**Magnetic indicator stand: product brief**

**Who needs it and why**
- Toolroom machinists and inspectors, who set work and check runout with a dial or lever indicator.
- The product is a small switchable magnetic stand with a jointed arm. Stands with a lock at every joint take two hands and lose the setting.

**Goals**
- One hand control frees and locks the whole arm, at 3.5 N m or less.
- Reach of 150 mm, from the arm's lowest joint to the end of the indicator clamp.
- The arm can lie level on any side of the base, and the indicator can point square to the arm in any direction.
- Locked and stretched out level, it holds 20 N pressing down at the clamp.
- A fine adjustment moves the locked indicator at least 5 mm at full reach, without backlash.

**Must fit**
- Indicator stems of 8 mm (ISO 463), 3/8 inch (ASME B89.1.10) and 6 mm, and the 6.5 mm, 60 degree dovetail of lever indicators (ISO 9493).
- Flat steel tables, and round steel bars of 40 to 75 mm diameter.

**Limits**
- Pull-off from thick flat steel: at least 250 N. Switched off, it lifts away by hand.
- Footprint: 35 x 55 mm at most, switch included.
- Mass: 500 g at most.
- Surroundings: chips, cutting oil and coolant mist.

**Business**
- 4,000 a year.
- Factory cost: 45 euros at most.
- We are a precision turning shop. Special tooling must pay for itself within 12,000 stands, and one fitter assembles them by hand at a bench.

**Design reasoning**

**What 20 N does to a small stand**

The 20 N load sizes nearly everything. At 150 mm reach it puts 3.0 N m on the arm's lowest joint, and it tries to tip the base over its edge. I first see how narrow the base can be. With 250 N of pull, a base 20 mm wide resists 250 × 10 mm = 2.5 N m, and the load, 140 mm beyond its edge, asks 2.8, so it tips. At 30 mm wide, with rounded edges, it resists about 3.6 N m against 2.7. The body becomes 30 x 36 x 36 mm.

The magnet has to switch. A cylinder magnetised across its diameter would be the simplest rotor, but it is a special magnet. The cost aim decides for a standard neodymium block, 20 x 15 x 5 mm, glued between two soft-iron shoes and ground to 19.8 mm in a 20 mm bore. Two iron poles, kept apart by aluminium spacers, surround it. With the shoes facing the spacers, each pole bridges both shoes and the flux stays inside. A quarter turn later each shoe faces one pole, and the flux has to pass through the table. The stops allow 93 degrees, so "on" lies just past dead centre and the magnet holds the lever there.

The flat soles are 3.2 x 36 mm each after the corner rounding, 230 mm² together. If the iron carries 1.8 T there, B²A/2µ₀ gives about 300 N. Anything that touches both poles must be non-magnetic, or it short-circuits them. That settles plastic covers and an austenitic steel foot for the arm.

For round bars I cut a groove between the soles. Its flanks run from 4.25 to 11 mm off centre. At 120 degrees a bar over 44 mm would miss them. At 150 degrees the contact lies at R·sin 15°, which takes bars from 33 to 85 mm.

**One knob, three joints**

A beaded arm drawn tight by a cable has one control and bends anywhere. With 15 mm beads and friction of 0.1, the lowest bead needs 3.0 / (0.1 × 0.0075) = 4,000 N in the cable, and the cable's stretch shows on the dial. I choose two stiff arms with a ball joint at each end and an elbow between, so that the tension stays in one short bolt.

The knob sits on the elbow. At 3 N m, an M5 bolt pulls about T/0.2d = 3,000 N. The bolt has a ramp that drives a push rod down the lower arm, and a sleeve under the knob has another for the upper arm. Each rod presses a cup on a ball, and the ball against the inturned lip of its socket. The sideways push of the rods squeezes both hubs on a ring with 90 degree cones, which locks the elbow. Bolt and sleeve float, with 3.5 mm between them, so neither rod takes up the other's share.

The ramp angle is a trade between force and sticking. With friction of 0.1 on every sliding face, the lower ramp, 30 degrees from the bolt's axis, gives 3,000 / tan(30° + 11.4°) = 3,400 N. A 10 degree ramp would push harder but stay stuck when the knob is loosened. The wrist sees only 20 N × 34 mm = 0.7 N m, so its ramp is 60 degrees, and its rod gets 1,000 N. The balls are 12.5 and 9 mm.

A plain socket would let the stud tilt only 15 to 22 degrees. Two notches in each socket let its neck swing to a right angle.

The arms are 7075 aluminium, as steel ones would weigh 2.8 times as much. Studs, sockets, bolt and sleeve are 42CrMo4, and the rods tool steel.

**Where the fine adjustment goes**

At the clamp, a fine adjuster would carry little load. But the stem is only 21 mm from the wrist, so 5 mm of movement would need over 13 degrees, in a bulky hinge beside the work. I put it under the arm. A rocker turns on a 3 mm pin, and a fine M4 x 0.5 screw holds its nose down against a spring, 24.5 mm from the pin. The nose moves 1.4 mm, or 3.3 degrees, in 2.8 turns.

The spring must carry the arm when it leans over the nose. Its 1.8 mm wire, 10 mm mean diameter and 2.25 coils give 81,500 × 1.8⁴ / (8 × 10³ × 2.25) = 47.5 N/mm, so 138 N at its longest, or 3.4 N m about the pin. At the full 150 mm the load asks 20 × 156 mm = 3.1 N m, and the arm's own weight 0.1 more. An arm 9 mm shorter would ask only 2.9 for the load, but miss the reach, and a stronger spring makes the wheel stiffer still.

**Holding the indicator**

The clamp is a slit block of hardened 42CrMo4 with a 9.56 mm bore for 3/8 inch stems. Two nested split bushes take it down to 8 and 6 mm. Its end has a 6.55 mm dovetail, and one screw closes both.

**Making 4,000**

We turn the studs, sockets, arms, bolt, sleeve, rods, cups and screws ourselves. Poles and shoes are pressed and sintered: 8,000 of each a year share the cost of their dies, and the key slots come free. The block is glued first, then bored and ground as one, so the joints need no precision. Spacers are sawn from extruded bars. Covers, lever, keeper and star knob are moulded in glass-filled nylon, with 1 degree of draft on their main walls. Foot, rocker and clamp are investment cast, with stock where they are machined. Magnet, dowel pin, washers, clip and small screws are bought, and the rocker's spring is coiled to our own size.

**Putting it together**

1. Glue and finish the block. Fit front cover, face plate and lever, and screw the keeper on through the bore.
2. Slide in the rotor from the rear and close the rear cover.
3. Build the adjuster with the foot's screw already inside, then tighten that screw with a key through the rocker.
4. Stack bolt, lower arm, ring, upper arm and sleeve. Feed in the rods, screw on the sockets with their studs and cups, and add washers and knob.
5. Screw the arm to the rocker, then fit the clamp, bushes and screw.

**Check against the brief**

- One control, 3.5 N m: met by calculation, at 3 N m.
- Reach 150 mm: met, with 66 mm from ball to elbow, 50 from elbow to wrist and 34 from there to the clamp's end. The load asks 3.1 N m of the spring's 3.4, and the arm's weight, about 160 g at 80 mm, takes 0.1 of the rest. That is close, so the spring's force at its longest must be tested.
- Pointing: met. The lower stud holds its ball 28.5 mm above the base, so the level socket's underside, at 18.2 mm, passes over the fine wheel, at 17.6 at most. With a stud 5 mm shorter the joint would stop there at about 65 degrees. The sockets do not swivel on the arms, so the wrist reaches 90 degrees to two sides, but only about 22 in the arm's plane. The indicator still points square to the arm in any direction, as the brief asks: stem bore and dovetail run square to the clamp, so with the wrist straight it stands at 90 degrees to the arm and turns through all 360.
- 20 N: to be tested. At friction of 0.1 I estimate 4.6 N m at the lower ball against 3.0, 2.6 at the elbow against 1.7, and 1.1 at the wrist against 0.7. Across a 40 mm bar the base tips first: even 250 N of pull resists only 250 × 5.2 mm = 1.3 N m against 2.9. If the buyer wants 20 N there too, the base needs a steeper, wider vee and more pull.
- Fine adjustment of 5 mm: met fore and aft, with 7.5 mm at the stem and, if its force proves true, the spring taking up backlash. Missed once the stem lies more than about 47 degrees off that line, down to nothing straight out sideways, where the rocker only rolls it. Would the buyer accept turning the base, which a bar does not allow? If not, the foot must also lock turned by 90 degrees, with the arm in place, and stand high enough for the fine screw's tip, now up to 4.5 mm deep in the top spacer, to clear the poles. The buyer must then allow a width of 38 mm instead of 35, as foot and wheel are that long when turned across. The model has no such foot yet.
- Stems, dovetail and bars: met, with the bore and bushes above, a 6.55 mm dovetail for 6.5, and bars of 33 to 85 mm against 40 to 75.
- Pull-off of 250 N and release when off: to be tested; I expect about 300 N.
- Footprint: met, 30 x 48 mm over lever and rear cover, against 35 x 55.
- Mass: met, about 450 g against 500.
- Chips, oil and coolant: to be tested. The covers keep chips out and the rotor is oiled, but nothing is sealed.
- Cost: not costed. The block magnet, pressed poles, moulded covers and our own turning serve it, but pieces and fitting time must be priced against the 45 euros.
- Tooling payback: not costed. Dies and moulds must be quoted and set against machining over 12,000 stands.
- One fitter by hand: to be tested. The foot's and keeper's screws leave little room for a powered driver, the front cover also goes on upside down, and the rear cover and shoes have no register. One front cover screw must move off the diagonal, and the other pieces need locating jigs.

Two more weak spots are mine. Against its spring alone, the fine wheel needs about 0.1 N m, stiff for fingertips, and one turn moves the stem up to 2.9 mm at the full 150 mm reach. If users find that too stiff or coarse, it needs a low-friction washer and a finer thread. The lower socket's notch roots may see 750 MPa at full lock, so the sockets are hardened, and that estimate needs a test.

design.py (build123d, millimetres) builds the pieces and their assembly, and ends with product, the parts list, where each made piece names the folder of its shop programs. Its other words: bodies: what moves as one, the first standing still; joins: how the copies of a body hold; joints: a tree, each at 0 in the pose drawn; after: joints that move first; holds_by: the pair that keeps a setting, or hand, or load; loose: taken away before the rest moves; stops: copies that meet at the end of a range; followers: pushed along until they touch; springs: their two ends; order: each copy with the way it comes from, and how far; show: about six seconds of the product at work; stands: false if it is held, hung or bolted down; mounted: what a wall, door or bench holds; comes_out: pulls right out; carries: the load of its use; yearly: how many are made in a year; spec: the ratings, loads, sizes and flows of such a product; turn: leaves its place by turning. Part 1 of 2:

FILE: design.py
"""Magnetic indicator stand: switchable base, fine adjuster, one-knob arm and indicator clamp."""
from math import cos, radians, sin, sqrt, tan

from build123d import *


UP = (Align.CENTER, Align.CENTER, Align.MIN)
DOWN = (Align.CENTER, Align.CENTER, Align.MAX)
DRAFT = 1
EDGE = 0.3

# Magnet base
BASE_W, BASE_L, BASE_H, BASE_R = 30, 36, 36, 0.8
SOLE_W, VEE_ANGLE = 4, 150
SPACER_W, SPACER_Z = 8.5, 3.5  # the paint covers the seams between poles and spacers
BORE_D, BORE_Z = 20, 18.5
KEY_AT, KEY_NECK, KEY_TIP, KEY_DEPTH, KEY_GAP, GLUE = 11.6, 2, 3.4, 2.2, 0.2, 0.05
BOTTOM_SPACER = (SPACER_Z, BORE_Z - BORE_D / 2 - 0.2)
TOP_SPACER = (BORE_Z + BORE_D / 2 + 0.2, BASE_H)
MAGNET_L, MAGNET_W, MAGNET_T = 20, 15, 5
ROTOR_D, ROTOR_L, ROTOR_Y = 19.8, 32, 1.8
COVER_W, COVER_T, COVER_R = 27, 2.5, 1.5
PLATE_W, PLATE_T, PLATE_R, PLATE_HOLE = 24.5, 0.5, 0.8, 17.7
REAR_T = 2
COVER_SCREW, COVER_PITCH, COVER_SCREW_L, COVER_SCREW_AT = 2.5, 0.45, 6, 9.3
HUB_D, HUB_H, HUB_HOLE = 17, 3, 17.5
HUB_WALL, LUG_H, LUG_ANGLE = 2, 2, 40
TONGUE_W, TONGUE_L, FORK_W = 10.5, 10, 4.8
KEEPER_D, KEEPER_T, KEEPER_AT, KEEPER_SCREW, KEEPER_SCREW_L = 19.6, 1.5, LUG_H + 0.2, 2.2, 6.5
KEEPER_FLAT = 9  # from the axis
BAR_TIP, BAR_TAIL, BAR_H, BAR_TIP_H = 19.5, 8, 10, 5
BAR_TIP_W, BAR_TAIL_W = 3.5, 4.5
THROW = 93  # on lies past the magnet's dead centre

# Fine adjuster; heights are above the base
FOOT_W, FOOT_H, FOOT_NOSE, FOOT_WIDEST = 28, 7.8, -17.3, 14
CROWN_R, CROWN_H, CROWN_SLOPE = 18, 8, 19
CHANNEL_W, FLOOR_H, FLOOR_END, FORK_R = 12, 3.3, 9, 1.5
FOOT_SCREW, FOOT_PITCH, FOOT_SCREW_L, FOOT_SCREW_Y, KEY_HOLE = 5, 0.8, 10, 2.2, 3.8
POST_D, POST_TOP, PILOT_L, POCKET_D, POCKET_DEPTH, PILOT_PLAY = 7, 9.3, 1.5, 6.5, 5.2, 0.03
PIN_D, PIN_Y, PIN_Z, PIN_PLAY, PIN_PRESS = 3, 14.5, 3.8, 0.02, 0.02
PIVOT_WASHER, PIVOT_GAP = (7, 3.2, 0.5), 0.6
NOSE_D, NOSE_Y, NOSE_Z, NOSE_TOP = 14.6, -10, 2.9, 11.3
WELL_D, WELL_TOP, NOSE_HOLE, LEDGE_Z, SKIRT_END = 12.2, 10.1, 5, 1.8, -5.5
RIDGE_R, RIDGE_TOP, FINE_WASHER = 8, 11.7, (9, 4.3, 0.8)
SPRING_D, SPRING_WIRE, SPRING_COILS, SPRING_FREE, SPRING_Z = 11.8, 1.8, 2.25, 12.7, 1
WEB_W, WEB_Z, WEB_TOP, EYE_R = 10.8, 4.4, 10.5, 3.3
BOSS_D, BOSS_Y, BOSS_Z, BOSS_TOP = 18.5, 8.5, 8.5, 13
SCREW_D, FINE_PITCH, GRIP_PITCH = 4, 0.5, 0.7  # fine screw and clamp screw
WHEEL_D, WHEEL_T, WHEEL_DOME, WHEEL_NECK_D, WHEEL_NECK_L = 19.5, 3.6, 0.6, 6.5, 0.2
FINE_TRAVEL = 0.7  # of the nose, each way
CLIP_GROOVE, CLIP_D, CLIP_T, CLIP_PLAY, CLIP_END = 2.3, 6, 0.6, 0.05, 1  # DIN 6799
WHEEL_Z = RIDGE_TOP + FINE_WASHER[2]
CLIP_AT = WHEEL_Z + PILOT_L + FINE_TRAVEL
FINE_L = CLIP_AT + CLIP_T + CLIP_END


class Lower:
    """The lower arm and its ball joint; heights in the socket are from the ball's centre."""
    length, hub_end_d, socket_end_d = 66, 11.5, 12.7
    socket_d, top, mouth, end_d, round_l = 20.5, 15.5, 5.5, 15.5, 7
    notch_w, notch_z, neck_d = 8.2, 2, 7
    ball_d, lip_d, flare_d, seat_angle = 12.5, 9.8, 12, 25
    thread, pitch, arm_end = 14, 1, 8.5
    cup_rim, cup_back, cup_hole = 4, 8, 4
    ramp_angle = 30


class Upper:
    """The upper arm and its ball joint."""
    length, hub_end_d, socket_end_d = 50, 10.5, 9
    socket_d, top, mouth, end_d, round_l = 15, 13, 4, 11.5, 7
    notch_w, notch_z, neck_d = 6.2, 2, 5
    ball_d, lip_d, flare_d, seat_angle = 9, 7.6, 10.3, 20
    thread, pitch, arm_end = 10, 0.75, 6.8
    cup_rim, cup_back, cup_hole = 2.9, 6, 3
    ramp_angle = 60  # steeper, as the small ball needs less force


FAR_NOTCH_Z = 0.3
STUD_H, STUD_COLLAR_D, STUD_COLLAR_H, STUD_FLATS = 15.5, 8, 3, 7  # the level socket clears the fine wheel
STUD_THREAD, STUD_PITCH, STUD_THREAD_L = 6, 1, 8

# Elbow
ELBOW_D, ELBOW_FACE, RING_D, RING_L = 18, 6, 15, 6.5
HUB_GAP = 2 * ELBOW_FACE + RING_L
ELBOW_BORE, RING_BORE, SLIDER_D = 11, 11.2, 10.95
SEAT_D, SEAT_DEPTH, SEAT_GAP = 13, 0.7, 0.2  # right-angled friction cones between ring and hubs
ROD_D, ARM_BORE = 6, 6.2
RAMP_AT, ROD_TIP, RAMP_FLOOR, RAMP_FLOOR_L = 4.6, 3.8, 3.4, 3.8  # the first three from the elbow's axis
BOLT_D, BOLT_PITCH, BOLT_BACK, BOLT_TIP, BOLT_THREAD_L = 5, 0.8, 7, 39, 14
SLIDER_IN, SLEEVE_OUT, SLEEVE_BORE = 7.5, 9, 5.2
THRUST_WASHER, WAVE_WASHER = (10, 5.3, 1), (10, 5.3, 0.5)
KNOB_D, KNOB_VALLEY_D, LOBES, SCALLOP_R, LOBE_R = 37, 31, 7, 11, 1.8
KNOB_NECK_D, KNOB_NECK_L, KNOB_T, KNOB_DOME = 14, 11, 8, 3.5
DISH_D, DISH_DEPTH = 20, 0.9
KNOB_WALL, KNOB_RIB = 2.5, 1.5
INSERT_D, INSERT_L, INSERT_PROUD, INSERT_THREAD_L = 9, 18, 0.3, 12
INSERT_GROOVE_Z, INSERT_GROOVE_W, INSERT_GROOVE_D = 13, 2, 7

# Indicator clamp; lengths are from the upper ball's centre
COLLAR_D, COLLAR_AT, COLLAR_L, COLLAR_FLATS = 12.5, 8, 2.7, 11
BRIGHT_D, BRIGHT_T = 13, 1.3
CLAMP_AT = COLLAR_AT + COLLAR_L + BRIGHT_T
CLAMP_D, CLAMP_W, CLAMP_H, CLAMP_ROUND, CLAMP_TIP = 13, 12.2, 8, 15.5, 34
JAW_W, JAW_AT = 10.5, 24.8
STEM_AT, CLAMP_SCREW_AT, SLIT_W = 21.3, 29.1, 0.7  # the slit shuts before the jaws take a set
WRIST_THREAD, WRIST_PITCH, UPPER_STUD_L = Upper.neck_d, 0.8, 16.3
SPIGOT_D, SPIGOT_L, BRIGHT_BORE = 10, 1.1, 10.3
STEMS = (9.53, 8, 6)  # indicator stems: 3/8 inch (ASME B89.1.10), 8 h6 (ISO 463) and 6
STEM_PLAY, LEAD_IN = 0.03, 0.2
DOVETAIL_W, DOVETAIL_H, DOVETAIL_ANGLE = 6.55, 1.8, 60  # takes a lever indicator's 6.5 dovetail (ISO 9493)
BUSH_FLANGE, BUSH_LIP, BUSH_SLIT = 0.8, 0.6, 1
BUSH_SPRING, BUSH_BACK = 0.02, 2.5  # a free bush is so much over its seat; so much of its back is left unslit
GRIP_D, GRIP_T, GRIP_NECK_D, GRIP_NECK_L, CLAMP_SCREW_L = 14.5, 5, 8, 8.5, 10

YAW, ELBOW_FOLD, WRIST_LIFT, WRIST_SWING = -19, 61, 24, 9
KNOB_TURN = 31


def key_outline(spacer, gap=0):
    """The dovetail that ties a spacer to the right pole."""
    z, x = BORE_Z + (KEY_AT if spacer is TOP_SPACER else -KEY_AT), SPACER_W / 2 - GLUE
    return [(x, z - KEY_NECK / 2 - gap), (x + KEY_DEPTH + gap, z - KEY_TIP / 2 - 1.5 * gap),
            (x + KEY_DEPTH + gap, z + KEY_TIP / 2 + 1.5 * gap), (x, z + KEY_NECK / 2 + gap)]


def spacer_outline(spacer, stock=0):
    right = [(SPACER_W / 2 - GLUE, spacer[0]), *key_outline(spacer), (SPACER_W / 2 - GLUE, spacer[1] + stock)]
    return right + [(-x, z) for x, z in reversed(right)]


def make_pole(stock=0):  # soft magnetic iron, made as sintered steel
    """Poles and spacers are glued into one block; then it is faced, bored, ground on soles and vee, and painted."""
    vee_x = BASE_W / 2 - SOLE_W
    vee_z = (vee_x - SPACER_W / 2) / tan(radians(VEE_ANGLE / 2))
    with BuildPart() as pole:
        with BuildSketch(Plane.XZ) as section:
            Polygon((SPACER_W / 2, vee_z), (vee_x, 0), (BASE_W / 2, 0), (BASE_W / 2, BASE_H), (SPACER_W / 2, BASE_H), align=None)
            fillet(section.vertices().group_by(Axis.X)[-1], BASE_R)
            with Locations((0, BORE_Z)):
                Circle(BORE_D / 2 - stock, mode=Mode.SUBTRACT)
            for spacer in (BOTTOM_SPACER, TOP_SPACER):
                Polygon(*key_outline(spacer, KEY_GAP), align=None, mode=Mode.SUBTRACT)
            fillet(section.vertices().filter_by_position(Axis.X, SPACER_W / 2 + KEY_DEPTH, SPACER_W / 2 + KEY_DEPTH + KEY_GAP), KEY_GAP)
        extrude(amount=BASE_L / 2, both=True)
        if stock:
            *_, top = pole.faces().sort_by(Axis.Z)
            extrude([face for face in pole.faces() if face.center().Z < vee_z and face.normal_at().Z < -0.9], stock, dir=(0, 0, -1))
            extrude(top, stock)
        else:
            for end in (-1, 1):
                with Locations(Plane((COVER_SCREW_AT, end * BASE_L / 2, BORE_Z - end * COVER_SCREW_AT), z_dir=(0, end, 0))):
                    Hole(COVER_SCREW / 2, COVER_SCREW_L)
    return pole.part


def make_bottom_spacer():
    with BuildPart() as spacer:
        with BuildSketch(Plane.XZ):
            Polygon(*spacer_outline(BOTTOM_SPACER), align=None)
        extrude(amount=BASE_L / 2, both=True)
    return spacer.part


def make_top_spacer():
    with BuildPart() as spacer:
        with BuildSketch(Plane.XZ):
            Polygon(*spacer_outline(TOP_SPACER), align=None)
        extrude(amount=BASE_L / 2, both=True)
        with Locations((0, FOOT_SCREW_Y, BASE_H)):
            Hole(FOOT_SCREW / 2)
        with Locations((0, NOSE_Y, BASE_H)):  # blind pocket for the foot's pilot and the fine screw's tip
            Hole(POCKET_D / 2, POCKET_DEPTH)
    return spacer.part


def make_rotor_shoe(stock=0):  # of the poles' iron; carries one face of the magnet to the bore
    """Both shoes are glued to the magnet; the rotor is then ground round, and magnetised last."""
    with BuildPart() as shoe:
        with BuildSketch():
            Circle(ROTOR_D / 2 + stock)
            with Locations((0, MAGNET_T / 2 + GLUE)):
                Rectangle(MAGNET_W, ROTOR_D, align=(Align.CENTER, Align.MIN), mode=Mode.INTERSECT)
        extrude(amount=ROTOR_L / 2, both=True)
    return shoe.part


def make_magnet():  # magnetised through its thickness
    with BuildPart() as magnet:
        Box(MAGNET_W, MAGNET_T, MAGNET_L)
    return magnet.part


def sector(angle, reach=20):
    """A wedge of that angle about +Y."""
    x, y = reach * sin(radians(angle / 2)), reach * cos(radians(angle / 2))
    return [(0, 0), (x, y), (0, reach), (-x, y)]


def bar_outline():
    return [(-BAR_TAIL_W / 2, -BAR_TAIL), (BAR_TAIL_W / 2, -BAR_TAIL), (BAR_TIP_W / 2, BAR_TIP), (-BAR_TIP_W / 2, BAR_TIP)]


def make_switch_lever():
    with BuildPart() as lever:
        with BuildSketch(Plane.XY.offset(HUB_H)):
            Circle(HUB_D / 2)
        extrude(amount=-HUB_H - KEEPER_AT, taper=DRAFT)
        with BuildSketch(Plane.XY.offset(-KEEPER_AT)):  # cored from behind
            Circle(HUB_D / 2 - HUB_WALL)
        extrude(amount=KEEPER_AT + HUB_H - HUB_WALL, taper=DRAFT, mode=Mode.SUBTRACT)
        fillet(lever.edges(Select.LAST).sort_by(Axis.Z)[-1], 0.6)
        with BuildSketch(Plane.XY.offset(0.4)):  # the ends of this gap are the stops
            Polygon(*sector(THROW + LUG_ANGLE), align=None)
        extrude(amount=-2 * LUG_H, mode=Mode.SUBTRACT)
        with BuildSketch(Plane.XY.offset(HUB_H - HUB_WALL)):  # forked tongue that drives the rotor
            RectangleRounded(TONGUE_W, MAGNET_T, 1, rotation=-THROW / 2)
        extrude(amount=-TONGUE_L, taper=DRAFT / 2)
        with BuildSketch(Plane.XY.offset(-KEEPER_AT)):
            Rectangle(FORK_W, MAGNET_T + 1, rotation=-THROW / 2)
        extrude(amount=-TONGUE_L, taper=-DRAFT / 2, mode=Mode.SUBTRACT)
        with BuildPart() as bar:
            with BuildSketch(Plane.XY.offset(HUB_H)) as plan:
                Polygon(*bar_outline(), align=None)
                fillet(plan.vertices(), 1)
            extrude(amount=BAR_H - HUB_H, taper=DRAFT)
            fillet(bar.edges().group_by(Axis.Z)[-1], 0.5)
            with BuildSketch(Plane.YZ):
                Polygon((HUB_D / 2, HUB_H), (BAR_TIP + 1, HUB_H), (BAR_TIP + 1, BAR_H - BAR_TIP_H), align=None)
            extrude(amount=BAR_TAIL_W, both=True, mode=Mode.SUBTRACT)
        with Locations((0, 0, -KEEPER_AT)):  # for the keeper's screw
            Cylinder(0.4 * KEEPER_SCREW, KEEPER_SCREW_L - KEEPER_T + 0.6, align=UP, mode=Mode.SUBTRACT)
    return lever.part


def make_lever_keeper():  # screwed to the lever behind the cover, which it cannot pass
    with BuildPart() as keeper:
        with BuildSketch():
            Circle(KEEPER_D / 2)
            split(bisect_by=Plane.YZ.offset(KEEPER_FLAT), keep=Keep.BOTTOM)  # keeps the gate's stub clear of the bore
        extrude(amount=KEEPER_T, taper=DRAFT)
        with BuildSketch():
            with GridLocations((TONGUE_W + FORK_W) / 2, 0, 2, 1):
                RectangleRounded((TONGUE_W - FORK_W) / 2 + 0.2, MAGNET_T + 0.2, 0.2)
        extrude(amount=KEEPER_T, mode=Mode.SUBTRACT)
        Hole(KEEPER_SCREW / 2 + 0.1)
    return keeper.part


def make_front_cover():
    with BuildPart() as cover:
        with BuildSketch():
            RectangleRounded(COVER_W, COVER_W, COVER_R)
        extrude(amount=COVER_T, taper=DRAFT)
        with BuildSketch(Plane.XY.offset(COVER_T)):
            RectangleRounded(PLATE_W + 0.3, PLATE_W + 0.3, PLATE_R)
        extrude(amount=-PLATE_T, mode=Mode.SUBTRACT)
        Cylinder(BORE_D / 2 - 0.1, LUG_H, align=DOWN)  # spigot that keeps the rotor in
        Hole(HUB_HOLE / 2)
        with BuildSketch():  # stop lug
            Circle(HUB_HOLE / 2 + 0.5)
            Circle(HUB_D / 2 - HUB_WALL, mode=Mode.SUBTRACT)
            Polygon(*sector(LUG_ANGLE), align=None, mode=Mode.INTERSECT)
        extrude(amount=-LUG_H)
        with Locations(*[(s * COVER_SCREW_AT, s * COVER_SCREW_AT, COVER_T - PLATE_T) for s in (-1, 1)]):
            CounterSinkHole(COVER_SCREW / 2 + 0.2, 1.12 * COVER_SCREW, counter_sink_angle=90)
    return cover.part


def make_rear_cover():
    with BuildPart() as cover:
        with BuildSketch():
            RectangleRounded(COVER_W, COVER_W, COVER_R)
        extrude(amount=REAR_T, taper=DRAFT)
        with Locations(*[(s * COVER_SCREW_AT, s * COVER_SCREW_AT, REAR_T) for s in (-1, 1)]):
            CounterSinkHole(COVER_SCREW / 2 + 0.2, 1.12 * COVER_SCREW, counter_sink_angle=90)
    return cover.part


def make_face_plate():
    with BuildPart() as plate:
        with BuildSketch():
            RectangleRounded(PLATE_W, PLATE_W, PLATE_R)
            Circle(PLATE_HOLE / 2, mode=Mode.SUBTRACT)
        extrude(amount=PLATE_T)
    return plate.part


def make_foot(stock=0):
    """Austenitic, so that it does not bridge the poles. Its screw holds it down, and its pilot keeps it from swivelling."""
    with BuildPart() as foot:
        with BuildSketch(Plane.XY.offset(-stock)):
            with Locations((0, FOOT_WIDEST)):
                Ellipse(FOOT_W / 2, FOOT_WIDEST - FOOT_NOSE)
        extrude(amount=FOOT_H + stock)
        split(bisect_by=Plane.XZ.offset(-BASE_L / 2))
        with Locations(Pos(0, 0, CROWN_H) * Rot(CROWN_SLOPE, 0, 0) * Pos(0, 0, -CROWN_R) * Rot(90, 0, 0)):
            Cylinder(CROWN_R, 2 * BASE_L, rotation=(0, 0, -90), mode=Mode.INTERSECT)
        with Locations((0, NOSE_Y, FLOOR_H)):  # channel for the rocker
            Box(CHANNEL_W, PIN_Y - EYE_R - NOSE_Y, FOOT_H, align=(Align.CENTER, Align.MIN, Align.MIN), mode=Mode.SUBTRACT)
        with BuildSketch():  # the fork takes the rocker's eye and, on the left, its wave washer
            with Locations((-PIVOT_GAP / 2, FLOOR_END + stock)):
                RectangleRounded(WEB_W + PIVOT_GAP - 2 * stock, BASE_L, FORK_R, align=(Align.CENTER, Align.MIN))
        extrude(amount=FOOT_H, both=True, mode=Mode.SUBTRACT)
        with BuildSketch(Plane.XY.offset(LEDGE_Z)):  # room for the rocker's nose
            with Locations((0, NOSE_Y)):
                Circle(NOSE_D / 2 + 0.4)
            split(bisect_by=Plane.XZ.offset(-SKIRT_END - 0.4))
        extrude(amount=FOOT_H, mode=Mode.SUBTRACT)
        with Locations((0, NOSE_Y, SPRING_Z)):  # the spring's seat, round the post that is the fine screw's nut and the nose's stop
            Cylinder(WELL_D / 2, FOOT_H, align=UP, mode=Mode.SUBTRACT)
            Cylinder(POST_D / 2, POST_TOP - SPRING_Z, align=UP)
        fillet(foot.edges().filter_by(GeomType.CIRCLE).filter_by_position(Axis.Z, SPRING_Z - 0.1, SPRING_Z + 0.1), 0.5)
        with Locations((0, NOSE_Y, 0)):  # pilot
            Cylinder((POCKET_D - PILOT_PLAY) / 2 + stock, PILOT_L + stock, align=DOWN)
        if not stock:
            with Locations((0, NOSE_Y, POST_TOP)):
                Hole(SCREW_D / 2)
            with Locations((0, FOOT_SCREW_Y, FLOOR_H)):
                CounterSinkHole(FOOT_SCREW / 2 + 0.25, 1.12 * FOOT_SCREW, counter_sink_angle=90)
            with Locations(Plane((0, PIN_Y, PIN_Z), z_dir=(1, 0, 0))):  # reamed right through
                Hole((PIN_D - PIN_PRESS) / 2)
    return foot.part


def make_rocker(machined=True):
    with BuildPart() as rocker:
        with BuildSketch(Plane.YZ):
            Polygon((NOSE_Y, WEB_Z), (PIN_Y - EYE_R, WEB_Z), (PIN_Y - EYE_R, PIN_Z), (PIN_Y + EYE_R, PIN_Z),
                    (PIN_Y + EYE_R, BOSS_Z), (BOSS_Y, WEB_TOP), (NOSE_Y, WEB_TOP), align=None)
            with Locations((PIN_Y, PIN_Z)):
                Circle(EYE_R)
        extrude(amount=WEB_W / 2, both=True)
        with BuildPart() as boss:
            with Locations((0, BOSS_Y, BOSS_Z)):
                Cylinder(BOSS_D / 2, BOSS_TOP - BOSS_Z, align=UP)
            fillet(boss.edges().sort_by(Axis.Z)[-1], 2.5)
        with BuildPart() as nose:
            with Locations((0, NOSE_Y, NOSE_Z)):
                Cylinder(NOSE_D / 2, NOSE_TOP - NOSE_Z, align=UP)
            fillet(nose.edges().sort_by(Axis.Z)[-1], 1)
            with Locations((0, SKIRT_END, WEB_Z)):  # clears the foot's floor
                Box(NOSE_D, NOSE_D, WEB_Z, align=(Align.CENTER, Align.MIN, Align.MAX), mode=Mode.SUBTRACT)
        with BuildSketch(Plane.YZ):  # the fine screw's washer rocks on this ridge, and so stays square to the screw
            with Locations((NOSE_Y, RIDGE_TOP - RIDGE_R)):
                Circle(RIDGE_R)
            split(bisect_by=Plane.ZX.offset(NOSE_TOP))
        extrude(amount=FINE_WASHER[0] / 2, both=True)
        with Locations((0, NOSE_Y, WELL_TOP)):  # houses the spring
            Cylinder(WELL_D / 2, WELL_TOP, align=DOWN, mode=Mode.SUBTRACT)
            fillet(rocker.edges(Select.LAST).filter_by(GeomType.CIRCLE).sort_by(Axis.Z)[-1], 0.5)
            Hole(NOSE_HOLE / 2)
        with Locations((0, FOOT_SCREW_Y, BOSS_TOP)):  # lets a hexagon key down to the foot's screw
            Hole(KEY_HOLE / 2)
        if machined:
            with Locations((0, BOSS_Y, BOSS_TOP)):
                Hole(STUD_THREAD / 2)
            with Locations(Plane((0, PIN_Y, PIN_Z), z_dir=(1, 0, 0))):
                Hole((PIN_D + PIN_PLAY) / 2)
    return rocker.part


def make_rocker_spring():  # ends ground; 138 to 204 N from stop to stop; the rated load at full reach takes 127, and the arm's weight 5
    with BuildPart() as spring:
        Cylinder(SPRING_D / 2, WELL_TOP - SPRING_Z, align=UP)
        Hole(SPRING_D / 2 - SPRING_WIRE)
    return spring.part

def thumb_screw(pitch, length, tip_l, neck_d, neck_l, head_d, head_t, dome):  # a fine knurl on the rim
    """A screw for the fingers, with a plain tip of tip_l; its shoulder lies on z = 0."""
    r, root, top = SCREW_D / 2, SCREW_D / 2 - 0.7 * pitch, neck_l + head_t
    tip = [(root, -length), (root, tip_l - length)] if tip_l else [(root, -length)]
    with BuildPart() as screw:
        with BuildSketch(Plane.XZ):
            with BuildLine():
                Polyline((0, top + dome), (0, -length), *tip, (r, r - root + tip_l - length), (r, -2), (root, -1.5), (root, 0),
                         (neck_d / 2, 0), (neck_d / 2, neck_l), (head_d / 2 - 0.5, neck_l), (head_d / 2, neck_l + 0.5),
                         (head_d / 2, top - 0.5), (head_d / 2 - 0.5, top))
                TangentArc((0, top + dome), (head_d / 2 - 0.5, top), tangent=(1, 0))
            make_face()
        revolve(axis=Axis.Z)
    return screw.part

def make_fine_screw(grooved=True):
    """Runs greased. The clip on its tip meets the foot's pilot, and so ends its way out."""
    with BuildPart() as screw:
        add(thumb_screw(FINE_PITCH, FINE_L, FINE_L - CLIP_AT + 0.5, WHEEL_NECK_D, WHEEL_NECK_L, WHEEL_D, WHEEL_T, WHEEL_DOME))
        if grooved:
            with BuildSketch(Plane.XY.offset(-CLIP_AT - CLIP_T)):
                Circle(SCREW_D)
                Circle(CLIP_GROOVE / 2, mode=Mode.SUBTRACT)
            extrude(amount=CLIP_T + CLIP_PLAY, mode=Mode.SUBTRACT)
    return screw.part


def make_clamp_screw():
    return thumb_screw(GRIP_PITCH, CLAMP_SCREW_L, 0, GRIP_NECK_D, GRIP_NECK_L, GRIP_D, GRIP_T, 0.4)


def make_lower_stud():
    r, root = STUD_THREAD / 2, STUD_THREAD / 2 - 0.7 * STUD_PITCH
    collar, tip = STUD_COLLAR_H - STUD_H, -STUD_H - STUD_THREAD_L
    with BuildPart() as stud:
        with BuildSketch(Plane.XZ) as half:
            Polygon((0, 0), (0, tip), (root, tip), (r, tip + r - root), (r, -STUD_H - 2.2), (root, -STUD_H - 1.5), (root, -STUD_H),
                    (STUD_COLLAR_D / 2, -STUD_H), (STUD_COLLAR_D / 2, collar), (Lower.neck_d / 2, collar + 1), (Lower.neck_d / 2, 0), align=None)
            Circle(Lower.ball_d / 2)
            split(bisect_by=Plane.YZ)
            fillet(half.vertices().sort_by_distance((Lower.neck_d / 2, -Lower.ball_d / 2.5))[0], 1)
        revolve(axis=Axis.Z)
        with Locations(*[(s * (STUD_FLATS / 2 + 1), 0, -STUD_H) for s in (-1, 1)]):
            Box(2, STUD_COLLAR_D, STUD_COLLAR_H + 1, align=UP, mode=Mode.SUBTRACT)
    return stud.part


def make_upper_stud():
    r = Upper.neck_d / 2
    with BuildPart() as stud:
        with BuildSketch(Plane.XZ) as half:
            Polygon((0, 0), (0, -UPPER_STUD_L), (r - 0.6, -UPPER_STUD_L), (r, 0.6 - UPPER_STUD_L), (r, 0), align=None)
            Circle(Upper.ball_d / 2)
            split(bisect_by=Plane.YZ)
            fillet(half.vertices().sort_by_distance((r, -Upper.ball_d / 2.5))[0], 1)
        revolve(axis=Axis.Z)
    return stud.part


def seat_depth(j):
    """How far the lip of a socket lies below the ball's centre."""
    return sqrt(j.ball_d ** 2 - j.lip_d ** 2) / 2


def tapped_to(j):
    return j.arm_end - 1.5 * j.pitch


def seat_cone(j):
    """Both ends of the cone that leads from the bore to the seat, which touches the ball only where it cannot wedge."""
    bore, angle = (j.thread - j.pitch) / 2, radians(j.seat_angle)
    r, z = j.ball_d / 2 * cos(angle), -j.ball_d / 2 * sin(angle)
    return (bore, z + (bore - r) / tan(angle)), (r, z)


def socket(j):
    """Screwed tight against the arm's collar, with threadlocker; the lip is the ball's seat."""
    r, end, bore = j.socket_d / 2, j.end_d / 2, (j.thread - j.pitch) / 2
    tapped = tapped_to(j)
    with BuildPart() as barrel:
        with BuildSketch(Plane.XZ):
            with BuildLine():
                Polyline((end, j.top), (j.thread / 2, j.top), (j.thread / 2, tapped), (bore, tapped), *seat_cone(j))
                RadiusArc(seat_cone(j)[1], (j.lip_d / 2, -seat_depth(j)), j.ball_d / 2)
                Polyline((j.lip_d / 2, -seat_depth(j)), (j.flare_d / 2, -j.mouth), (end, -j.mouth))
                TangentArc((r, -1), (end, -j.mouth), tangent=(0, -1))
                Line((r, -1), (r, j.top - j.round_l))
                TangentArc((r, j.top - j.round_l), (end, j.top), tangent=(0, 1))
            make_face()
        revolve(axis=Axis.Z)
        for side, z in ((1, j.notch_z), (-1, FAR_NOTCH_Z)):  # notches for the stud's neck
            with BuildSketch(Plane.XZ):
                SlotCenterPoint((0, -j.mouth), (0, z), j.notch_w)
            extrude(amount=side * j.socket_d, mode=Mode.SUBTRACT)
    return barrel.part


def make_lower_socket():
    return socket(Lower)


def make_upper_socket():
    return socket(Upper)


def cup_apex(j):
    """The tip of the right-angled cone that lies on the ball."""
    return j.ball_d / sqrt(2)


def cup(j):
    r, apex = (j.thread - j.pitch - 0.25) / 2, cup_apex(j)
    with BuildPart() as seat:
        with BuildSketch(Plane.XZ):
            Polygon((apex - j.cup_rim, j.cup_rim), (r - EDGE, j.cup_rim), (r, j.cup_rim + EDGE), (r, j.cup_back),
                    (j.cup_hole / 2, j.cup_back), (j.cup_hole / 2, apex - j.cup_hole / 2), align=None)
        revolve(axis=Axis.Z)
    return seat.part


def make_lower_cup():
    return cup(Lower)


def make_upper_cup():
    return cup(Upper)


def rod_length(j):
    return j.length - j.cup_back - ROD_TIP


def rod(j):  # its slanted end lies flat on the ramp
    with BuildPart() as pin:
        Cylinder(ROD_D / 2, rod_length(j), align=DOWN)
        chamfer(pin.edges().filter_by(GeomType.CIRCLE), EDGE)
        split(bisect_by=Plane(Pos(0, 0, ROD_TIP - RAMP_AT) * Rot(0, -j.ramp_angle, 0)), keep=Keep.BOTTOM)
    return pin.part


def make_lower_rod():
    return rod(Lower)


def make_upper_rod():
    return rod(Upper)


def arm(j):
    """Its collar carries on the socket's outline, and sets the socket's depth and the way that its notches face."""
    r, end, top = j.thread / 2, j.arm_end - j.length, j.top - j.length
    root, collar, shank = r - 0.7 * j.pitch, j.end_d / 2, j.socket_end_d / 2
    with BuildPart() as body:
        with BuildSketch(Plane.XZ) as half:
            Polygon((0, 0), (0, end), (root, end), (r, end + r - root), (r, top - 1.9 * j.pitch), (root, top - 1.2 * j.pitch), (root, top),
                    (collar, top), (collar, top + EDGE), (shank, top + EDGE + collar - shank), (j.hub_end_d / 2, -ELBOW_FACE), align=None)
            Circle(ELBOW_D / 2)
            split(bisect_by=Plane.YZ)
            fillet(half.vertices().sort_by_distance((j.hub_end_d / 2, -ELBOW_FACE))[0], 0.8)
        revolve(axis=Axis.Z)
        with Locations((ELBOW_FACE, 0, 0)):
            Box(ELBOW_D, ELBOW_D, ELBOW_D, align=(Align.MIN, Align.CENTER, Align.CENTER), mode=Mode.SUBTRACT)
        with Locations(Plane.YZ.offset(ELBOW_FACE)):  # cross bore and friction cone
            CounterSinkHole(ELBOW_BORE / 2, SEAT_D / 2, counter_sink_angle=90)
        Cylinder(ARM_BORE / 2, j.length, align=DOWN, mode=Mode.SUBTRACT)
    return body.part


def make_lower_arm():
    return arm(Lower)


def make_upper_arm():
    return arm(Upper)


def make_elbow_ring():
    r, bore, seat = RING_D / 2, RING_BORE / 2, SEAT_D / 2
    end = [(bore, -SEAT_DEPTH), (seat - SEAT_DEPTH, -SEAT_DEPTH), (seat + SEAT_GAP, SEAT_GAP), (r - EDGE, SEAT_GAP), (r, SEAT_GAP + EDGE)]
    with BuildPart() as ring:
        with BuildSketch(Plane.XZ):
            Polygon(*end, *[(x, RING_L - z) for x, z in reversed(end)], align=None)
        revolve(axis=Axis.Z)
    return ring.part


def ramp_point(j, x):
    """Where along the bolt the ramp stands x from the axis."""
    return (x - RAMP_AT) / tan(radians(j.ramp_angle))


def ramp(j, way):
    """The notch that takes a rod's tip; its flat ramp rises toward way * Z."""
    foot, top = ramp_point(j, RAMP_FLOOR), ramp_point(j, SLIDER_D)
    outline = [(RAMP_FLOOR, foot), (SLIDER_D, top), (SLIDER_D, foot - RAMP_FLOOR_L), (RAMP_FLOOR, foot - RAMP_FLOOR_L)]
    with BuildPart() as notch:
        with BuildSketch(Plane.XZ) as side:
            Polygon(*[(x, way * z) for x, z in outline], align=None)
            fillet(side.vertices().sort_by_distance((RAMP_FLOOR, -way * SLIDER_D))[0], 0.5)
        extrude(amount=SLIDER_D, both=True)
    return notch.part


def make_draw_bolt():  # the rod on its ramp keeps it from turning
    r, head = BOLT_D / 2, SLIDER_D / 2
    with BuildPart() as bolt:
        with BuildSketch(Plane.XZ) as half:
            Polygon((0, -BOLT_BACK), (head - EDGE, -BOLT_BACK), (head, EDGE - BOLT_BACK), (head, SLIDER_IN - EDGE), (head - EDGE, SLIDER_IN),
                    (r, SLIDER_IN), (r, BOLT_TIP - 0.6), (r - 0.6, BOLT_TIP), (0, BOLT_TIP), align=None)
            fillet(half.vertices().sort_by_distance((r, SLIDER_IN))[0], 0.6)
        revolve(axis=Axis.Z)
        add(ramp(Lower, -1), mode=Mode.SUBTRACT)
    return bolt.part


def make_ramp_sleeve():
    with BuildPart() as sleeve:
        with Locations((0, 0, -SLIDER_IN)):
            Cylinder(SLIDER_D / 2, SLIDER_IN + SLEEVE_OUT, align=UP)
        chamfer(sleeve.edges().filter_by(GeomType.CIRCLE), EDGE)
        Hole(SLEEVE_BORE / 2)
        add(ramp(Upper, 1), mode=Mode.SUBTRACT)
    return sleeve.part


def make_knob_insert():
    with BuildPart() as insert:  # knurled, so that the knob turns it
        Cylinder(INSERT_D / 2, INSERT_L, align=UP)
        chamfer(insert.edges().sort_by(Axis.Z)[0], EDGE)
        with BuildSketch(Plane.XY.offset(INSERT_GROOVE_Z)):
            Circle(INSERT_D)
            Circle(INSERT_GROOVE_D / 2, mode=Mode.SUBTRACT)
        extrude(amount=INSERT_GROOVE_W, mode=Mode.SUBTRACT)
        Cylinder(BOLT_D / 2, INSERT_THREAD_L, align=UP, mode=Mode.SUBTRACT)
    return insert.part


def lobed(inset):
    """The knob's star-shaped body under its domed face with a dish in the middle, less a wall of inset."""
    dome_r = (KNOB_D ** 2 / 4 + KNOB_DOME ** 2) / (2 * KNOB_DOME)
    dish_r = (DISH_D ** 2 / 4 + DISH_DEPTH ** 2) / (2 * DISH_DEPTH)
    centre = KNOB_NECK_L + KNOB_T + KNOB_DOME - dome_r
    with BuildPart() as star:
        with BuildSketch(Plane.XY.offset(KNOB_NECK_L)) as outline:
            Circle(KNOB_D / 2 - inset)
            with PolarLocations(KNOB_VALLEY_D / 2 + SCALLOP_R, LOBES, 180 / LOBES):
                Circle(SCALLOP_R + inset, mode=Mode.SUBTRACT)
            fillet(outline.vertices(), LOBE_R if not inset else 1)
        extrude(amount=KNOB_T + KNOB_DOME + 1)
        draft(star.faces().filter_by(GeomType.CYLINDER), Plane.XY.offset(KNOB_NECK_L), DRAFT)
        with Locations((0, 0, centre)):
            Sphere(dome_r - inset, rotation=(0, 90, 0), mode=Mode.INTERSECT)
        fillet(star.faces().filter_by(GeomType.SPHERE)[0].edges(), 0.6 if inset else 0.8)
        with Locations((0, 0, centre + sqrt(dome_r ** 2 - DISH_D ** 2 / 4) + dish_r - DISH_DEPTH)):
            Sphere(dish_r + inset, rotation=(0, -90, 0), mode=Mode.SUBTRACT)
    return star.part


def make_star_knob():
    with BuildPart() as knob:
        add(lobed(0))
        with BuildPart(mode=Mode.SUBTRACT):  # cored from behind, between ribs
            add(lobed(KNOB_WALL))
            with BuildSketch(Plane.XY.offset(KNOB_NECK_L)):
                with PolarLocations(KNOB_D / 4 + 2, LOBES, 180 / LOBES):
                    Rectangle(KNOB_D / 2 - 2, KNOB_RIB)
            extrude(amount=KNOB_T + KNOB_DOME, taper=-DRAFT / 2, mode=Mode.SUBTRACT)
        with Locations((0, 0, INSERT_PROUD)):
            height = KNOB_NECK_L + KNOB_T + KNOB_DOME - KNOB_WALL
            Cone(KNOB_NECK_D / 2, KNOB_NECK_D / 2 + height * tan(radians(DRAFT)), height, rotation=(0, 0, 180 / LOBES), align=UP)
        add(make_knob_insert(), mode=Mode.SUBTRACT)
        Cylinder(BOLT_D / 2, INSERT_THREAD_L, align=UP, mode=Mode.SUBTRACT)
    return knob.part


def make_wrist_collar():
    """A lock nut; the clamp is jammed against it, with the stud's end just short of the stem bore."""
    with BuildPart() as collar:
        Cylinder(COLLAR_D / 2, COLLAR_L, align=DOWN)
        chamfer(collar.edges().filter_by(GeomType.CIRCLE).sort_by(Axis.Z)[-1], 0.8)
        Hole(WRIST_THREAD / 2)
        Box(COLLAR_FLATS, 2 * COLLAR_D, COLLAR_L, align=DOWN, mode=Mode.INTERSECT)  # spanner flats
    return collar.part


def make_bright_ring():
    with BuildPart() as ring:
        Cylinder(BRIGHT_D / 2, BRIGHT_T, align=DOWN)
        Hole(BRIGHT_BORE / 2)
    return ring.part


def make_clamp(machined=True):
    mouth = DOVETAIL_W / 2 - DOVETAIL_H / tan(radians(DOVETAIL_ANGLE))
    with BuildPart() as clamp:
        with Locations((0, 0, -CLAMP_AT)):
            Cylinder(CLAMP_D / 2, CLAMP_TIP - CLAMP_AT, align=DOWN)
        chamfer(clamp.edges().filter_by(GeomType.CIRCLE), EDGE)
        with Locations((0, 0, -CLAMP_AT)):  # lengthens the thread, and centres the bright ring
            Cylinder(SPIGOT_D / 2, SPIGOT_L, align=UP)
        with BuildSketch(Plane.XY.offset(-CLAMP_ROUND)):
            Circle(CLAMP_D)
            Rectangle(CLAMP_W, CLAMP_H, mode=Mode.SUBTRACT)
        extrude(amount=-CLAMP_TIP, mode=Mode.SUBTRACT)
        with Locations(*[(s * (JAW_W / 2 + 1), 0, -JAW_AT) for s in (-1, 1)]):
            Box(2, CLAMP_D, CLAMP_TIP, align=DOWN, mode=Mode.SUBTRACT)
        if not machined:
            return clamp.part
        with BuildSketch(Plane.XZ):  # stem bore, slit and dovetail
            with Locations((0, -STEM_AT)):
                Circle((STEMS[0] + STEM_PLAY) / 2)
                Rectangle(SLIT_W, CLAMP_TIP, align=(Align.CENTER, Align.MAX))
            with Locations((0, -CLAMP_TIP)):
                Polygon((-mouth, 0), (mouth, 0), (DOVETAIL_W / 2, DOVETAIL_H), (-DOVETAIL_W / 2, DOVETAIL_H), align=None)
        extrude(amount=CLAMP_D, both=True, mode=Mode.SUBTRACT)
        with Locations(Plane((0, -CLAMP_H / 2, -STEM_AT), z_dir=(0, -1, 0))):
            CounterSinkHole(STEMS[0] / 2, STEMS[0] / 2 + LEAD_IN, counter_sink_angle=90)
        Cylinder(WRIST_THREAD / 2, STEM_AT, align=DOWN, mode=Mode.SUBTRACT)
        with Locations(Plane((0, 0, -CLAMP_SCREW_AT), z_dir=(1, 0, 0))):
            Hole(SCREW_D / 2)
            Cylinder(SCREW_D / 2 + 0.25, CLAMP_D, align=UP, mode=Mode.SUBTRACT)
    return clamp.part


def bush(outside, inside, length):
    """A split bush that takes a stem of one size down to the next; its flange stands on z = 0, bevelled for a fingernail."""
    r, bore = (outside + STEM_PLAY + BUSH_SPRING) / 2, (inside + STEM_PLAY + BUSH_SPRING) / 2
    with BuildPart() as sleeve:
        with BuildSketch(Plane.XZ):
            Polygon((bore, -length), (r - LEAD_IN, -length), (r, 2 * LEAD_IN - length), (r, 0), (r + BUSH_LIP / 2, 0), (r + BUSH_LIP, BUSH_FLANGE / 2),
                    (r + BUSH_LIP, BUSH_FLANGE), (bore + LEAD_IN, BUSH_FLANGE), (bore, BUSH_FLANGE - LEAD_IN), align=None)
        revolve(axis=Axis.Z)
        Box(BUSH_SLIT, outside, 3 * length, align=(Align.CENTER, Align.MAX, Align.CENTER), mode=Mode.SUBTRACT)
        with Locations((0, 0, -BUSH_BACK)):
            Box(BUSH_SLIT, 2 * outside, length, align=DOWN, mode=Mode.SUBTRACT)
    return sleeve.part


def make_outer_bush():
    return bush(STEMS[0], STEMS[1], CLAMP_H)


def make_inner_bush():
    return bush(STEMS[1], STEMS[2], CLAMP_H + BUSH_FLANGE)


def countersunk_screw(d, length, key):
    with BuildPart() as screw:
        Cylinder(d / 2, length, align=DOWN)
        Cone(d / 2, 1.12 * d, 0.62 * d, align=DOWN)
        with BuildSketch():
            RegularPolygon(key / 2, 6, major_radius=False)
        extrude(amount=-0.45 * d, mode=Mode.SUBTRACT)
    return screw.part


def make_keeper_screw():
    with BuildPart() as screw:
        Cylinder(0.95 * KEEPER_SCREW, 0.8 * KEEPER_SCREW, align=UP)
        fillet(screw.edges().sort_by(Axis.Z)[-1], 0.7)
        Cylinder(KEEPER_SCREW / 2, KEEPER_SCREW_L, align=DOWN)
    return screw.part


def washer(outside, bore, thickness):
    with BuildPart() as disc:
        Cylinder(outside / 2, thickness, align=UP)
        Hole(bore / 2)
    return disc.part


def make_stop_clip():
    with BuildPart() as clip:
        add(washer(CLIP_D, CLIP_GROOVE, CLIP_T))
        Box(CLIP_D, 0.85 * CLIP_GROOVE, CLIP_T, align=(Align.MIN, Align.CENTER, Align.MIN), mode=Mode.SUBTRACT)
    return clip.part


def make_pivot_pin():  # pressed into both cheeks; the wave washer holds the rocker against the right one, so that it has no shake
    with BuildPart() as pin:
        Cylinder(PIN_D / 2, FOOT_W, align=UP)
        chamfer(pin.edges().filter_by(GeomType.CIRCLE), EDGE / 2)
    return pin.part


# Where things stand
FRONT = Pos(0, -BASE_L / 2, BORE_Z) * Rot(90, 0, 0)
REAR = Rot(0, 0, 180) * FRONT
LEVER = FRONT * Rot(0, 0, THROW / 2)
ROTOR = Pos(0, ROTOR_Y, BORE_Z) * Rot(90, 0, 0)
KEEPER = FRONT * Pos(0, 0, -KEEPER_AT) * Rot(180, 0, 0)
TOP = Pos(0, 0, BASE_H)
WHEEL = TOP * Pos(0, NOSE_Y, WHEEL_Z)
SHOULDER = TOP * Pos(0, BOSS_Y, BOSS_TOP + STUD_H) * Rot(0, 0, YAW)
LOWER_HUB = SHOULDER * Pos(0, 0, Lower.length)
UPPER_HUB = LOWER_HUB * Pos(HUB_GAP, 0, 0) * Rot(-ELBOW_FOLD, 0, 0)
ACROSS = Rot(0, 90, 0)
KNOB = LOWER_HUB * ACROSS * Pos(0, 0, HUB_GAP + SLEEVE_OUT + WAVE_WASHER[2] + THRUST_WASHER[2])
WRIST = UPPER_HUB * Pos(0, 0, -Upper.length)
HEAD = WRIST * Rot(-WRIST_LIFT, -WRIST_SWING, 0)
STEM = HEAD * Pos(0, -CLAMP_H / 2, -STEM_AT) * Rot(90, 0, 0)
GRIP = HEAD * Pos(JAW_W / 2, 0, -CLAMP_SCREW_AT) * ACROSS

if __name__ == "__main__":
    pole, shoe = make_pole(), make_rotor_shoe()
    cover_screw = countersunk_screw(COVER_SCREW, COVER_SCREW_L, 1.5)
    screw_places = [end * Pos(s * COVER_SCREW_AT, s * COVER_SCREW_AT, t) for end, t in ((FRONT, COVER_T - PLATE_T), (REAR, REAR_T)) for s in (-1, 1)]

    assembly = Compound(children=[
        *[Rot(0, 0, a) * pole for a in (0, 180)],  # Pole
        Location() * make_bottom_spacer(),  # Bottom spacer-1
        Location() * make_top_spacer(),  # Top spacer-1
        ROTOR * make_magnet(),  # Magnet-1
        *[ROTOR * Rot(0, 0, a) * shoe for a in (0, 180)],  # Rotor shoe
        LEVER * make_switch_lever(),  # Switch lever-1
        KEEPER * make_lever_keeper(),  # Lever keeper-1
        KEEPER * Pos(0, 0, KEEPER_T) * make_keeper_screw(),  # Keeper screw-1
        FRONT * make_front_cover(),  # Front cover-1
        REAR * make_rear_cover(),  # Rear cover-1
        *[place * cover_screw for place in screw_places],  # Cover screw
        FRONT * Pos(0, 0, COVER_T - PLATE_T) * make_face_plate(),  # Face plate-1
        TOP * make_foot(),  # Foot-1
        TOP * Pos(0, FOOT_SCREW_Y, FLOOR_H) * countersunk_screw(FOOT_SCREW, FOOT_SCREW_L, 3),  # Foot screw-1
        TOP * Pos(0, NOSE_Y, SPRING_Z) * make_rocker_spring(),  # Rocker spring-1
        TOP * make_rocker(),  # Rocker-1
        TOP * Pos(-FOOT_W / 2, PIN_Y, PIN_Z) * ACROSS * make_pivot_pin(),  # Pivot pin-1
        TOP * Pos(-WEB_W / 2 - PIVOT_GAP, PIN_Y, PIN_Z) * ACROSS * washer(*PIVOT_WASHER),  # Pivot washer-1
        WHEEL * make_fine_screw(),  # Fine screw-1
        TOP * Pos(0, NOSE_Y, RIDGE_TOP) * washer(*FINE_WASHER),  # Fine washer-1
        WHEEL * Pos(0, 0, -CLIP_AT - CLIP_T) * make_stop_clip(),  # Stop clip-1
        SHOULDER * make_lower_stud(),  # Lower stud-1
        SHOULDER * make_lower_socket(),  # Lower socket-1
        SHOULDER * make_lower_cup(),  # Lower cup-1
        LOWER_HUB * make_lower_arm(),  # Lower arm-1
        LOWER_HUB * Pos(0, 0, -ROD_TIP) * make_lower_rod(),  # Lower rod-1
        LOWER_HUB * ACROSS * make_draw_bolt(),  # Draw bolt-1
        LOWER_HUB * ACROSS * Pos(0, 0, ELBOW_FACE) * make_elbow_ring(),  # Elbow ring-1
        UPPER_HUB * Rot(0, 0, 180) * make_upper_arm(),  # Upper arm-1
        UPPER_HUB * ACROSS * make_ramp_sleeve(),  # Ramp sleeve-1
        KNOB * Pos(0, 0, -THRUST_WASHER[2] - WAVE_WASHER[2]) * washer(*WAVE_WASHER),  # Wave washer-1
        KNOB * Pos(0, 0, -THRUST_WASHER[2]) * washer(*THRUST_WASHER),  # Thrust washer-1
        KNOB * make_knob_insert(),  # Knob insert-1
        KNOB * Rot(0, 0, KNOB_TURN) * make_star_knob(),  # Star knob-1
        UPPER_HUB * Pos(0, 0, -ROD_TIP) * Rot(0, 0, 180) * make_upper_rod(),  # Upper rod-1
        WRIST * make_upper_cup(),  # Upper cup-1
        WRIST * Rot(0, 0, 90) * make_upper_socket(),  # Upper socket-1
        HEAD * make_upper_stud(),  # Upper stud-1
        HEAD * Pos(0, 0, -COLLAR_AT) * make_wrist_collar(),  # Wrist collar-1
        HEAD * Pos(0, 0, -COLLAR_AT - COLLAR_L) * make_bright_ring(),  # Bright ring-1
        HEAD * make_clamp(),  # Clamp-1
        STEM * make_outer_bush(),  # Outer bush-1
        STEM * Pos(0, 0, BUSH_FLANGE) * make_inner_bush(),  # Inner bush-1
        GRIP * make_clamp_screw(),  # Clamp screw-1
    ])


def made(name, material, finish, **more):
    return {name: {"folder": name.lower().replace(" ", "_"), "material": material, "finish": finish, **more}}


def at(place):
    return tuple(place.position)


def way(place, direction=(0, 0, 1)):
    return tuple((place * Pos(direction)).position - place.position)


def put(copies, place, direction, travel):
    return {"put": copies.split(", "), "from": way(place, direction), "travel": travel}


X, Y, Z, MINUS_X, MINUS_Z = (1, 0, 0), (0, 1, 0), (0, 0, 1), (-1, 0, 0), (0, 0, -1)
FINE_STOP, FINE_TILT = round(360 * FINE_TRAVEL / FINE_PITCH), 1.7
STUD_WAY, ARM_WAY = Vector(way(HEAD)), Vector(way(WRIST))
STRAIGHTEN = {"at": at(WRIST), "axis": tuple(STUD_WAY.cross(ARM_WAY).normalized()), "angle": STUD_WAY.get_angle(ARM_WAY)}
LOOSE = {"lock": -270}
BLACK, GREY = "blackened steel", "#aab0bc paint"
product = {
    "name": "Magnetic indicator stand",
    "yearly": 4000,
    "pieces": {  # the 42CrMo4 bar of studs and bushes is bought quenched and tempered
        **made("Pole", "sintered steel", GREY),
        **made("Bottom spacer", "aluminium 6063-T6", GREY),
        **made("Top spacer", "aluminium 6063-T6", GREY),
        **made("Rotor shoe", "sintered steel", "oiled steel"),
        **made("Switch lever", "PA6-GF30", "black plastic"),
        **made("Lever keeper", "PA6-GF30", "black plastic"),
        **made("Front cover", "PA6-GF30", "#9da2ad plastic"),
        **made("Rear cover", "PA6-GF30", "#9da2ad plastic"),
        **made("Face plate", "PET", "white plastic"),
        **made("Foot", "stainless steel 304", "black paint"),
        **made("Rocker", "steel C45", BLACK),
        **made("Rocker spring", "spring steel", "steel"),
        **made("Fine screw", "free-cutting steel 11SMnPb30", BLACK),
        **made("Lower stud", "alloy steel 42CrMo4", BLACK),
        **made("Upper stud", "alloy steel 42CrMo4", BLACK),
        **made("Lower socket", "alloy steel 42CrMo4", BLACK),
        **made("Upper socket", "alloy steel 42CrMo4", BLACK),
        **made("Lower cup", "steel C45", BLACK),
        **made("Upper cup", "steel C45", BLACK),
        **made("Lower rod", "tool steel O1", BLACK),
        **made("Upper rod", "tool steel O1", BLACK),
        **made("Lower arm", "aluminium 7075-T6", "black anodised"),
        **made("Upper arm", "aluminium 7075-T6", "black anodised"),
        **made("Elbow ring", "free-cutting steel 11SMnPb30", BLACK),
        **made("Draw bolt", "alloy steel 42CrMo4", BLACK),
        **made("Ramp sleeve", "alloy steel 42CrMo4", BLACK),
        **made("Knob insert", "brass C360", "brass"),
        **made("Star knob", "PA6-GF30", "black plastic"),
        **made("Wrist collar", "free-cutting steel 11SMnPb30", BLACK),
        **made("Bright ring", "stainless steel 303", "stainless steel"),
        **made("Clamp", "alloy steel 42CrMo4", BLACK),
        **made("Outer bush", "alloy steel 42CrMo4", BLACK),
        **made("Inner bush", "alloy steel 42CrMo4", BLACK),
        **made("Clamp screw", "free-cutting steel 11SMnPb30", BLACK),
        "Magnet": {"bought": f"neodymium block magnet N42 {MAGNET_L} x {MAGNET_W} x {MAGNET_T}", "material": "neodymium", "finish": "nickel", "grams": 11},
        "Cover screw": {"bought": f"ISO10642 M{COVER_SCREW}x{COVER_SCREW_L}"},
        "Foot screw": {"bought": f"ISO10642 M{FOOT_SCREW}x{FOOT_SCREW_L}"},
        "Keeper screw": {"bought": f"TAPPING {KEEPER_SCREW}x{KEEPER_SCREW_L}"},
        "Pivot pin": {"bought": f"hardened dowel pin {PIN_D} m6 x {FOOT_W}, steel, ISO 8734", "material": "hardened steel, 60 HRC", "finish": BLACK, "grams": 1.6},
        "Pivot washer": {"bought": f"DIN137 M{PIN_D}"},
        "Fine washer": {"bought": f"ISO7089 M{SCREW_D}", "material": "brass", "finish": "brass"},
        "Stop clip": {"bought": f"DIN6799 {CLIP_GROOVE}"},
        "Wave washer": {"bought": f"DIN137 M{BOLT_D}"},
        "Thrust washer": {"bought": f"ISO7089 M{BOLT_D}"},
    },
    "bodies": {
        "base": ["Pole-1"],
        "rotor": ["Switch lever-1", "Lever keeper-1", "Keeper screw-1", "Magnet-1", "Rotor shoe-1", "Rotor shoe-2"],
        "fine screw": ["Fine screw-1", "Fine washer-1", "Stop clip-1"],
        "rocker": ["Rocker-1", "Lower stud-1"],
        # rods, cups, bolt, sleeve and washers slide some tenths in their arms as the knob is turned, and the ring goes with either arm
        "lower arm": ["Lower arm-1", "Lower socket-1", "Lower cup-1", "Lower rod-1", "Draw bolt-1", "Elbow ring-1"],
        "upper arm": ["Upper arm-1", "Upper socket-1", "Upper cup-1", "Upper rod-1", "Ramp sleeve-1", "Wave washer-1", "Thrust washer-1"],
        "knob": ["Star knob-1", "Knob insert-1"],
        "head": ["Clamp-1", "Upper stud-1", "Wrist collar-1", "Bright ring-1"],
        "outer bush": ["Outer bush-1"],
        "inner bush": ["Inner bush-1"],
        "clamp screw": ["Clamp screw-1"],
    },
    "joins": [
        *[[f"{spacer} spacer-1", f"Pole-{n}", "glue"] for spacer in ("Top", "Bottom") for n in (1, 2)],
        *[[f"Rotor shoe-{n}", "Magnet-1", "glue"] for n in (1, 2)],
        ["Face plate-1", "Front cover-1", "glue"],
        ["Pivot pin-1", "Foot-1", "press"],
        ["Star knob-1", "Knob insert-1", "overmould"],
        *[[screw, nut, "glue"] for screw, nut in (("Lower stud-1", "Rocker-1"), ("Upper stud-1", "Clamp-1"),
                                                  ("Lower arm-1", "Lower socket-1"), ("Upper arm-1", "Upper socket-1"))],  # threadlocker
    ],
    "joints": [
        # the magnet's pull keeps the switch at either stop
        {"name": "switch", "type": "hinge", "on": "base", "moves": "rotor", "at": at(FRONT), "axis": Y, "range": [0, THROW]},
        {"name": "fine", "type": "screw", "on": "base", "moves": "fine screw", "at": at(WHEEL), "axis": MINUS_Z,
         "pitch": FINE_PITCH, "range": [-FINE_STOP, FINE_STOP]},
        {"name": "rock", "type": "hinge", "on": "base", "moves": "rocker", "at": (0, PIN_Y, BASE_H + PIN_Z), "axis": X, "range": [-FINE_TILT, FINE_TILT]},
        # lean swivels the arm about the stud; turn swings it into either notch
        {"name": "shoulder", "type": "ball", "on": "rocker", "moves": "lower arm", "at": at(SHOULDER), "axis": way(SHOULDER, X),
         "range": {"tilt": [-15, 15], "lean": [-180, 180], "turn": [-90, 90]}, "after": {**LOOSE, "elbow": 180 - ELBOW_FOLD, "shoulder.lean": 90 + YAW}, "holds_by": ["Lower cup-1", "Lower stud-1"]},
        {"name": "elbow", "type": "hinge", "on": "lower arm", "moves": "upper arm", "at": at(UPPER_HUB), "axis": way(LOWER_HUB, MINUS_X),
         "after": LOOSE, "holds_by": ["Upper arm-1", "Elbow ring-1"]},
        # at 0 all play is taken up; one more turn, which only strains the pieces, gives the full 3 kN that hold the three joints
        {"name": "lock", "type": "screw", "on": "lower arm", "moves": "knob", "at": at(KNOB), "axis": way(KNOB, MINUS_Z),
         "pitch": BOLT_PITCH, "range": [-13 * 360, 0], "comes_out": True},
        {"name": "wrist", "type": "ball", "on": "upper arm", "moves": "head", "at": at(WRIST), "axis": way(HEAD, MINUS_Z),
         "range": {"tilt": [-45, 0], "lean": [WRIST_SWING - 95, WRIST_SWING + 95], "turn": [-180, 180]}, "after": {**LOOSE, "wrist.tilt": -WRIST_LIFT}, "holds_by": ["Upper cup-1", "Upper stud-1"]},
        # at 0 the shoulder meets the jaw; up to one more turn springs the jaws shut
        {"name": "grip", "type": "screw", "on": "head", "moves": "clamp screw", "at": at(GRIP), "axis": way(GRIP, MINUS_Z),
         "pitch": GRIP_PITCH, "range": [-16 * 360, 0], "comes_out": True},
        # the split bushes stick by their own spring, and are pulled out for the larger stems
        *[{"name": bush, "type": "slide", "on": seat, "moves": bush, "at": at(STEM), "axis": way(STEM), "range": [0, 12], "loose": True}
          for bush, seat in (("outer bush", "head"), ("inner bush", "outer bush"))],
    ],
    "stops": [*[{"joint": "switch", "at": end, "between": ["Switch lever-1", "Front cover-1"]} for end in (0, THROW)],
              {"joint": "fine", "at": FINE_STOP, "between": ["Rocker-1", "Foot-1"]},
              {"joint": "fine", "at": -FINE_STOP, "between": ["Stop clip-1", "Foot-1"]}],
    "followers": [{"joint": "rock", "between": ["Rocker-1", "Fine washer-1"], "toward": -1}],
    "springs": [{"copy": "Rocker spring-1", "from": ["base", (0, NOSE_Y, BASE_H + SPRING_Z)], "to": ["rocker", (0, NOSE_Y, BASE_H + WELL_TOP)]}],
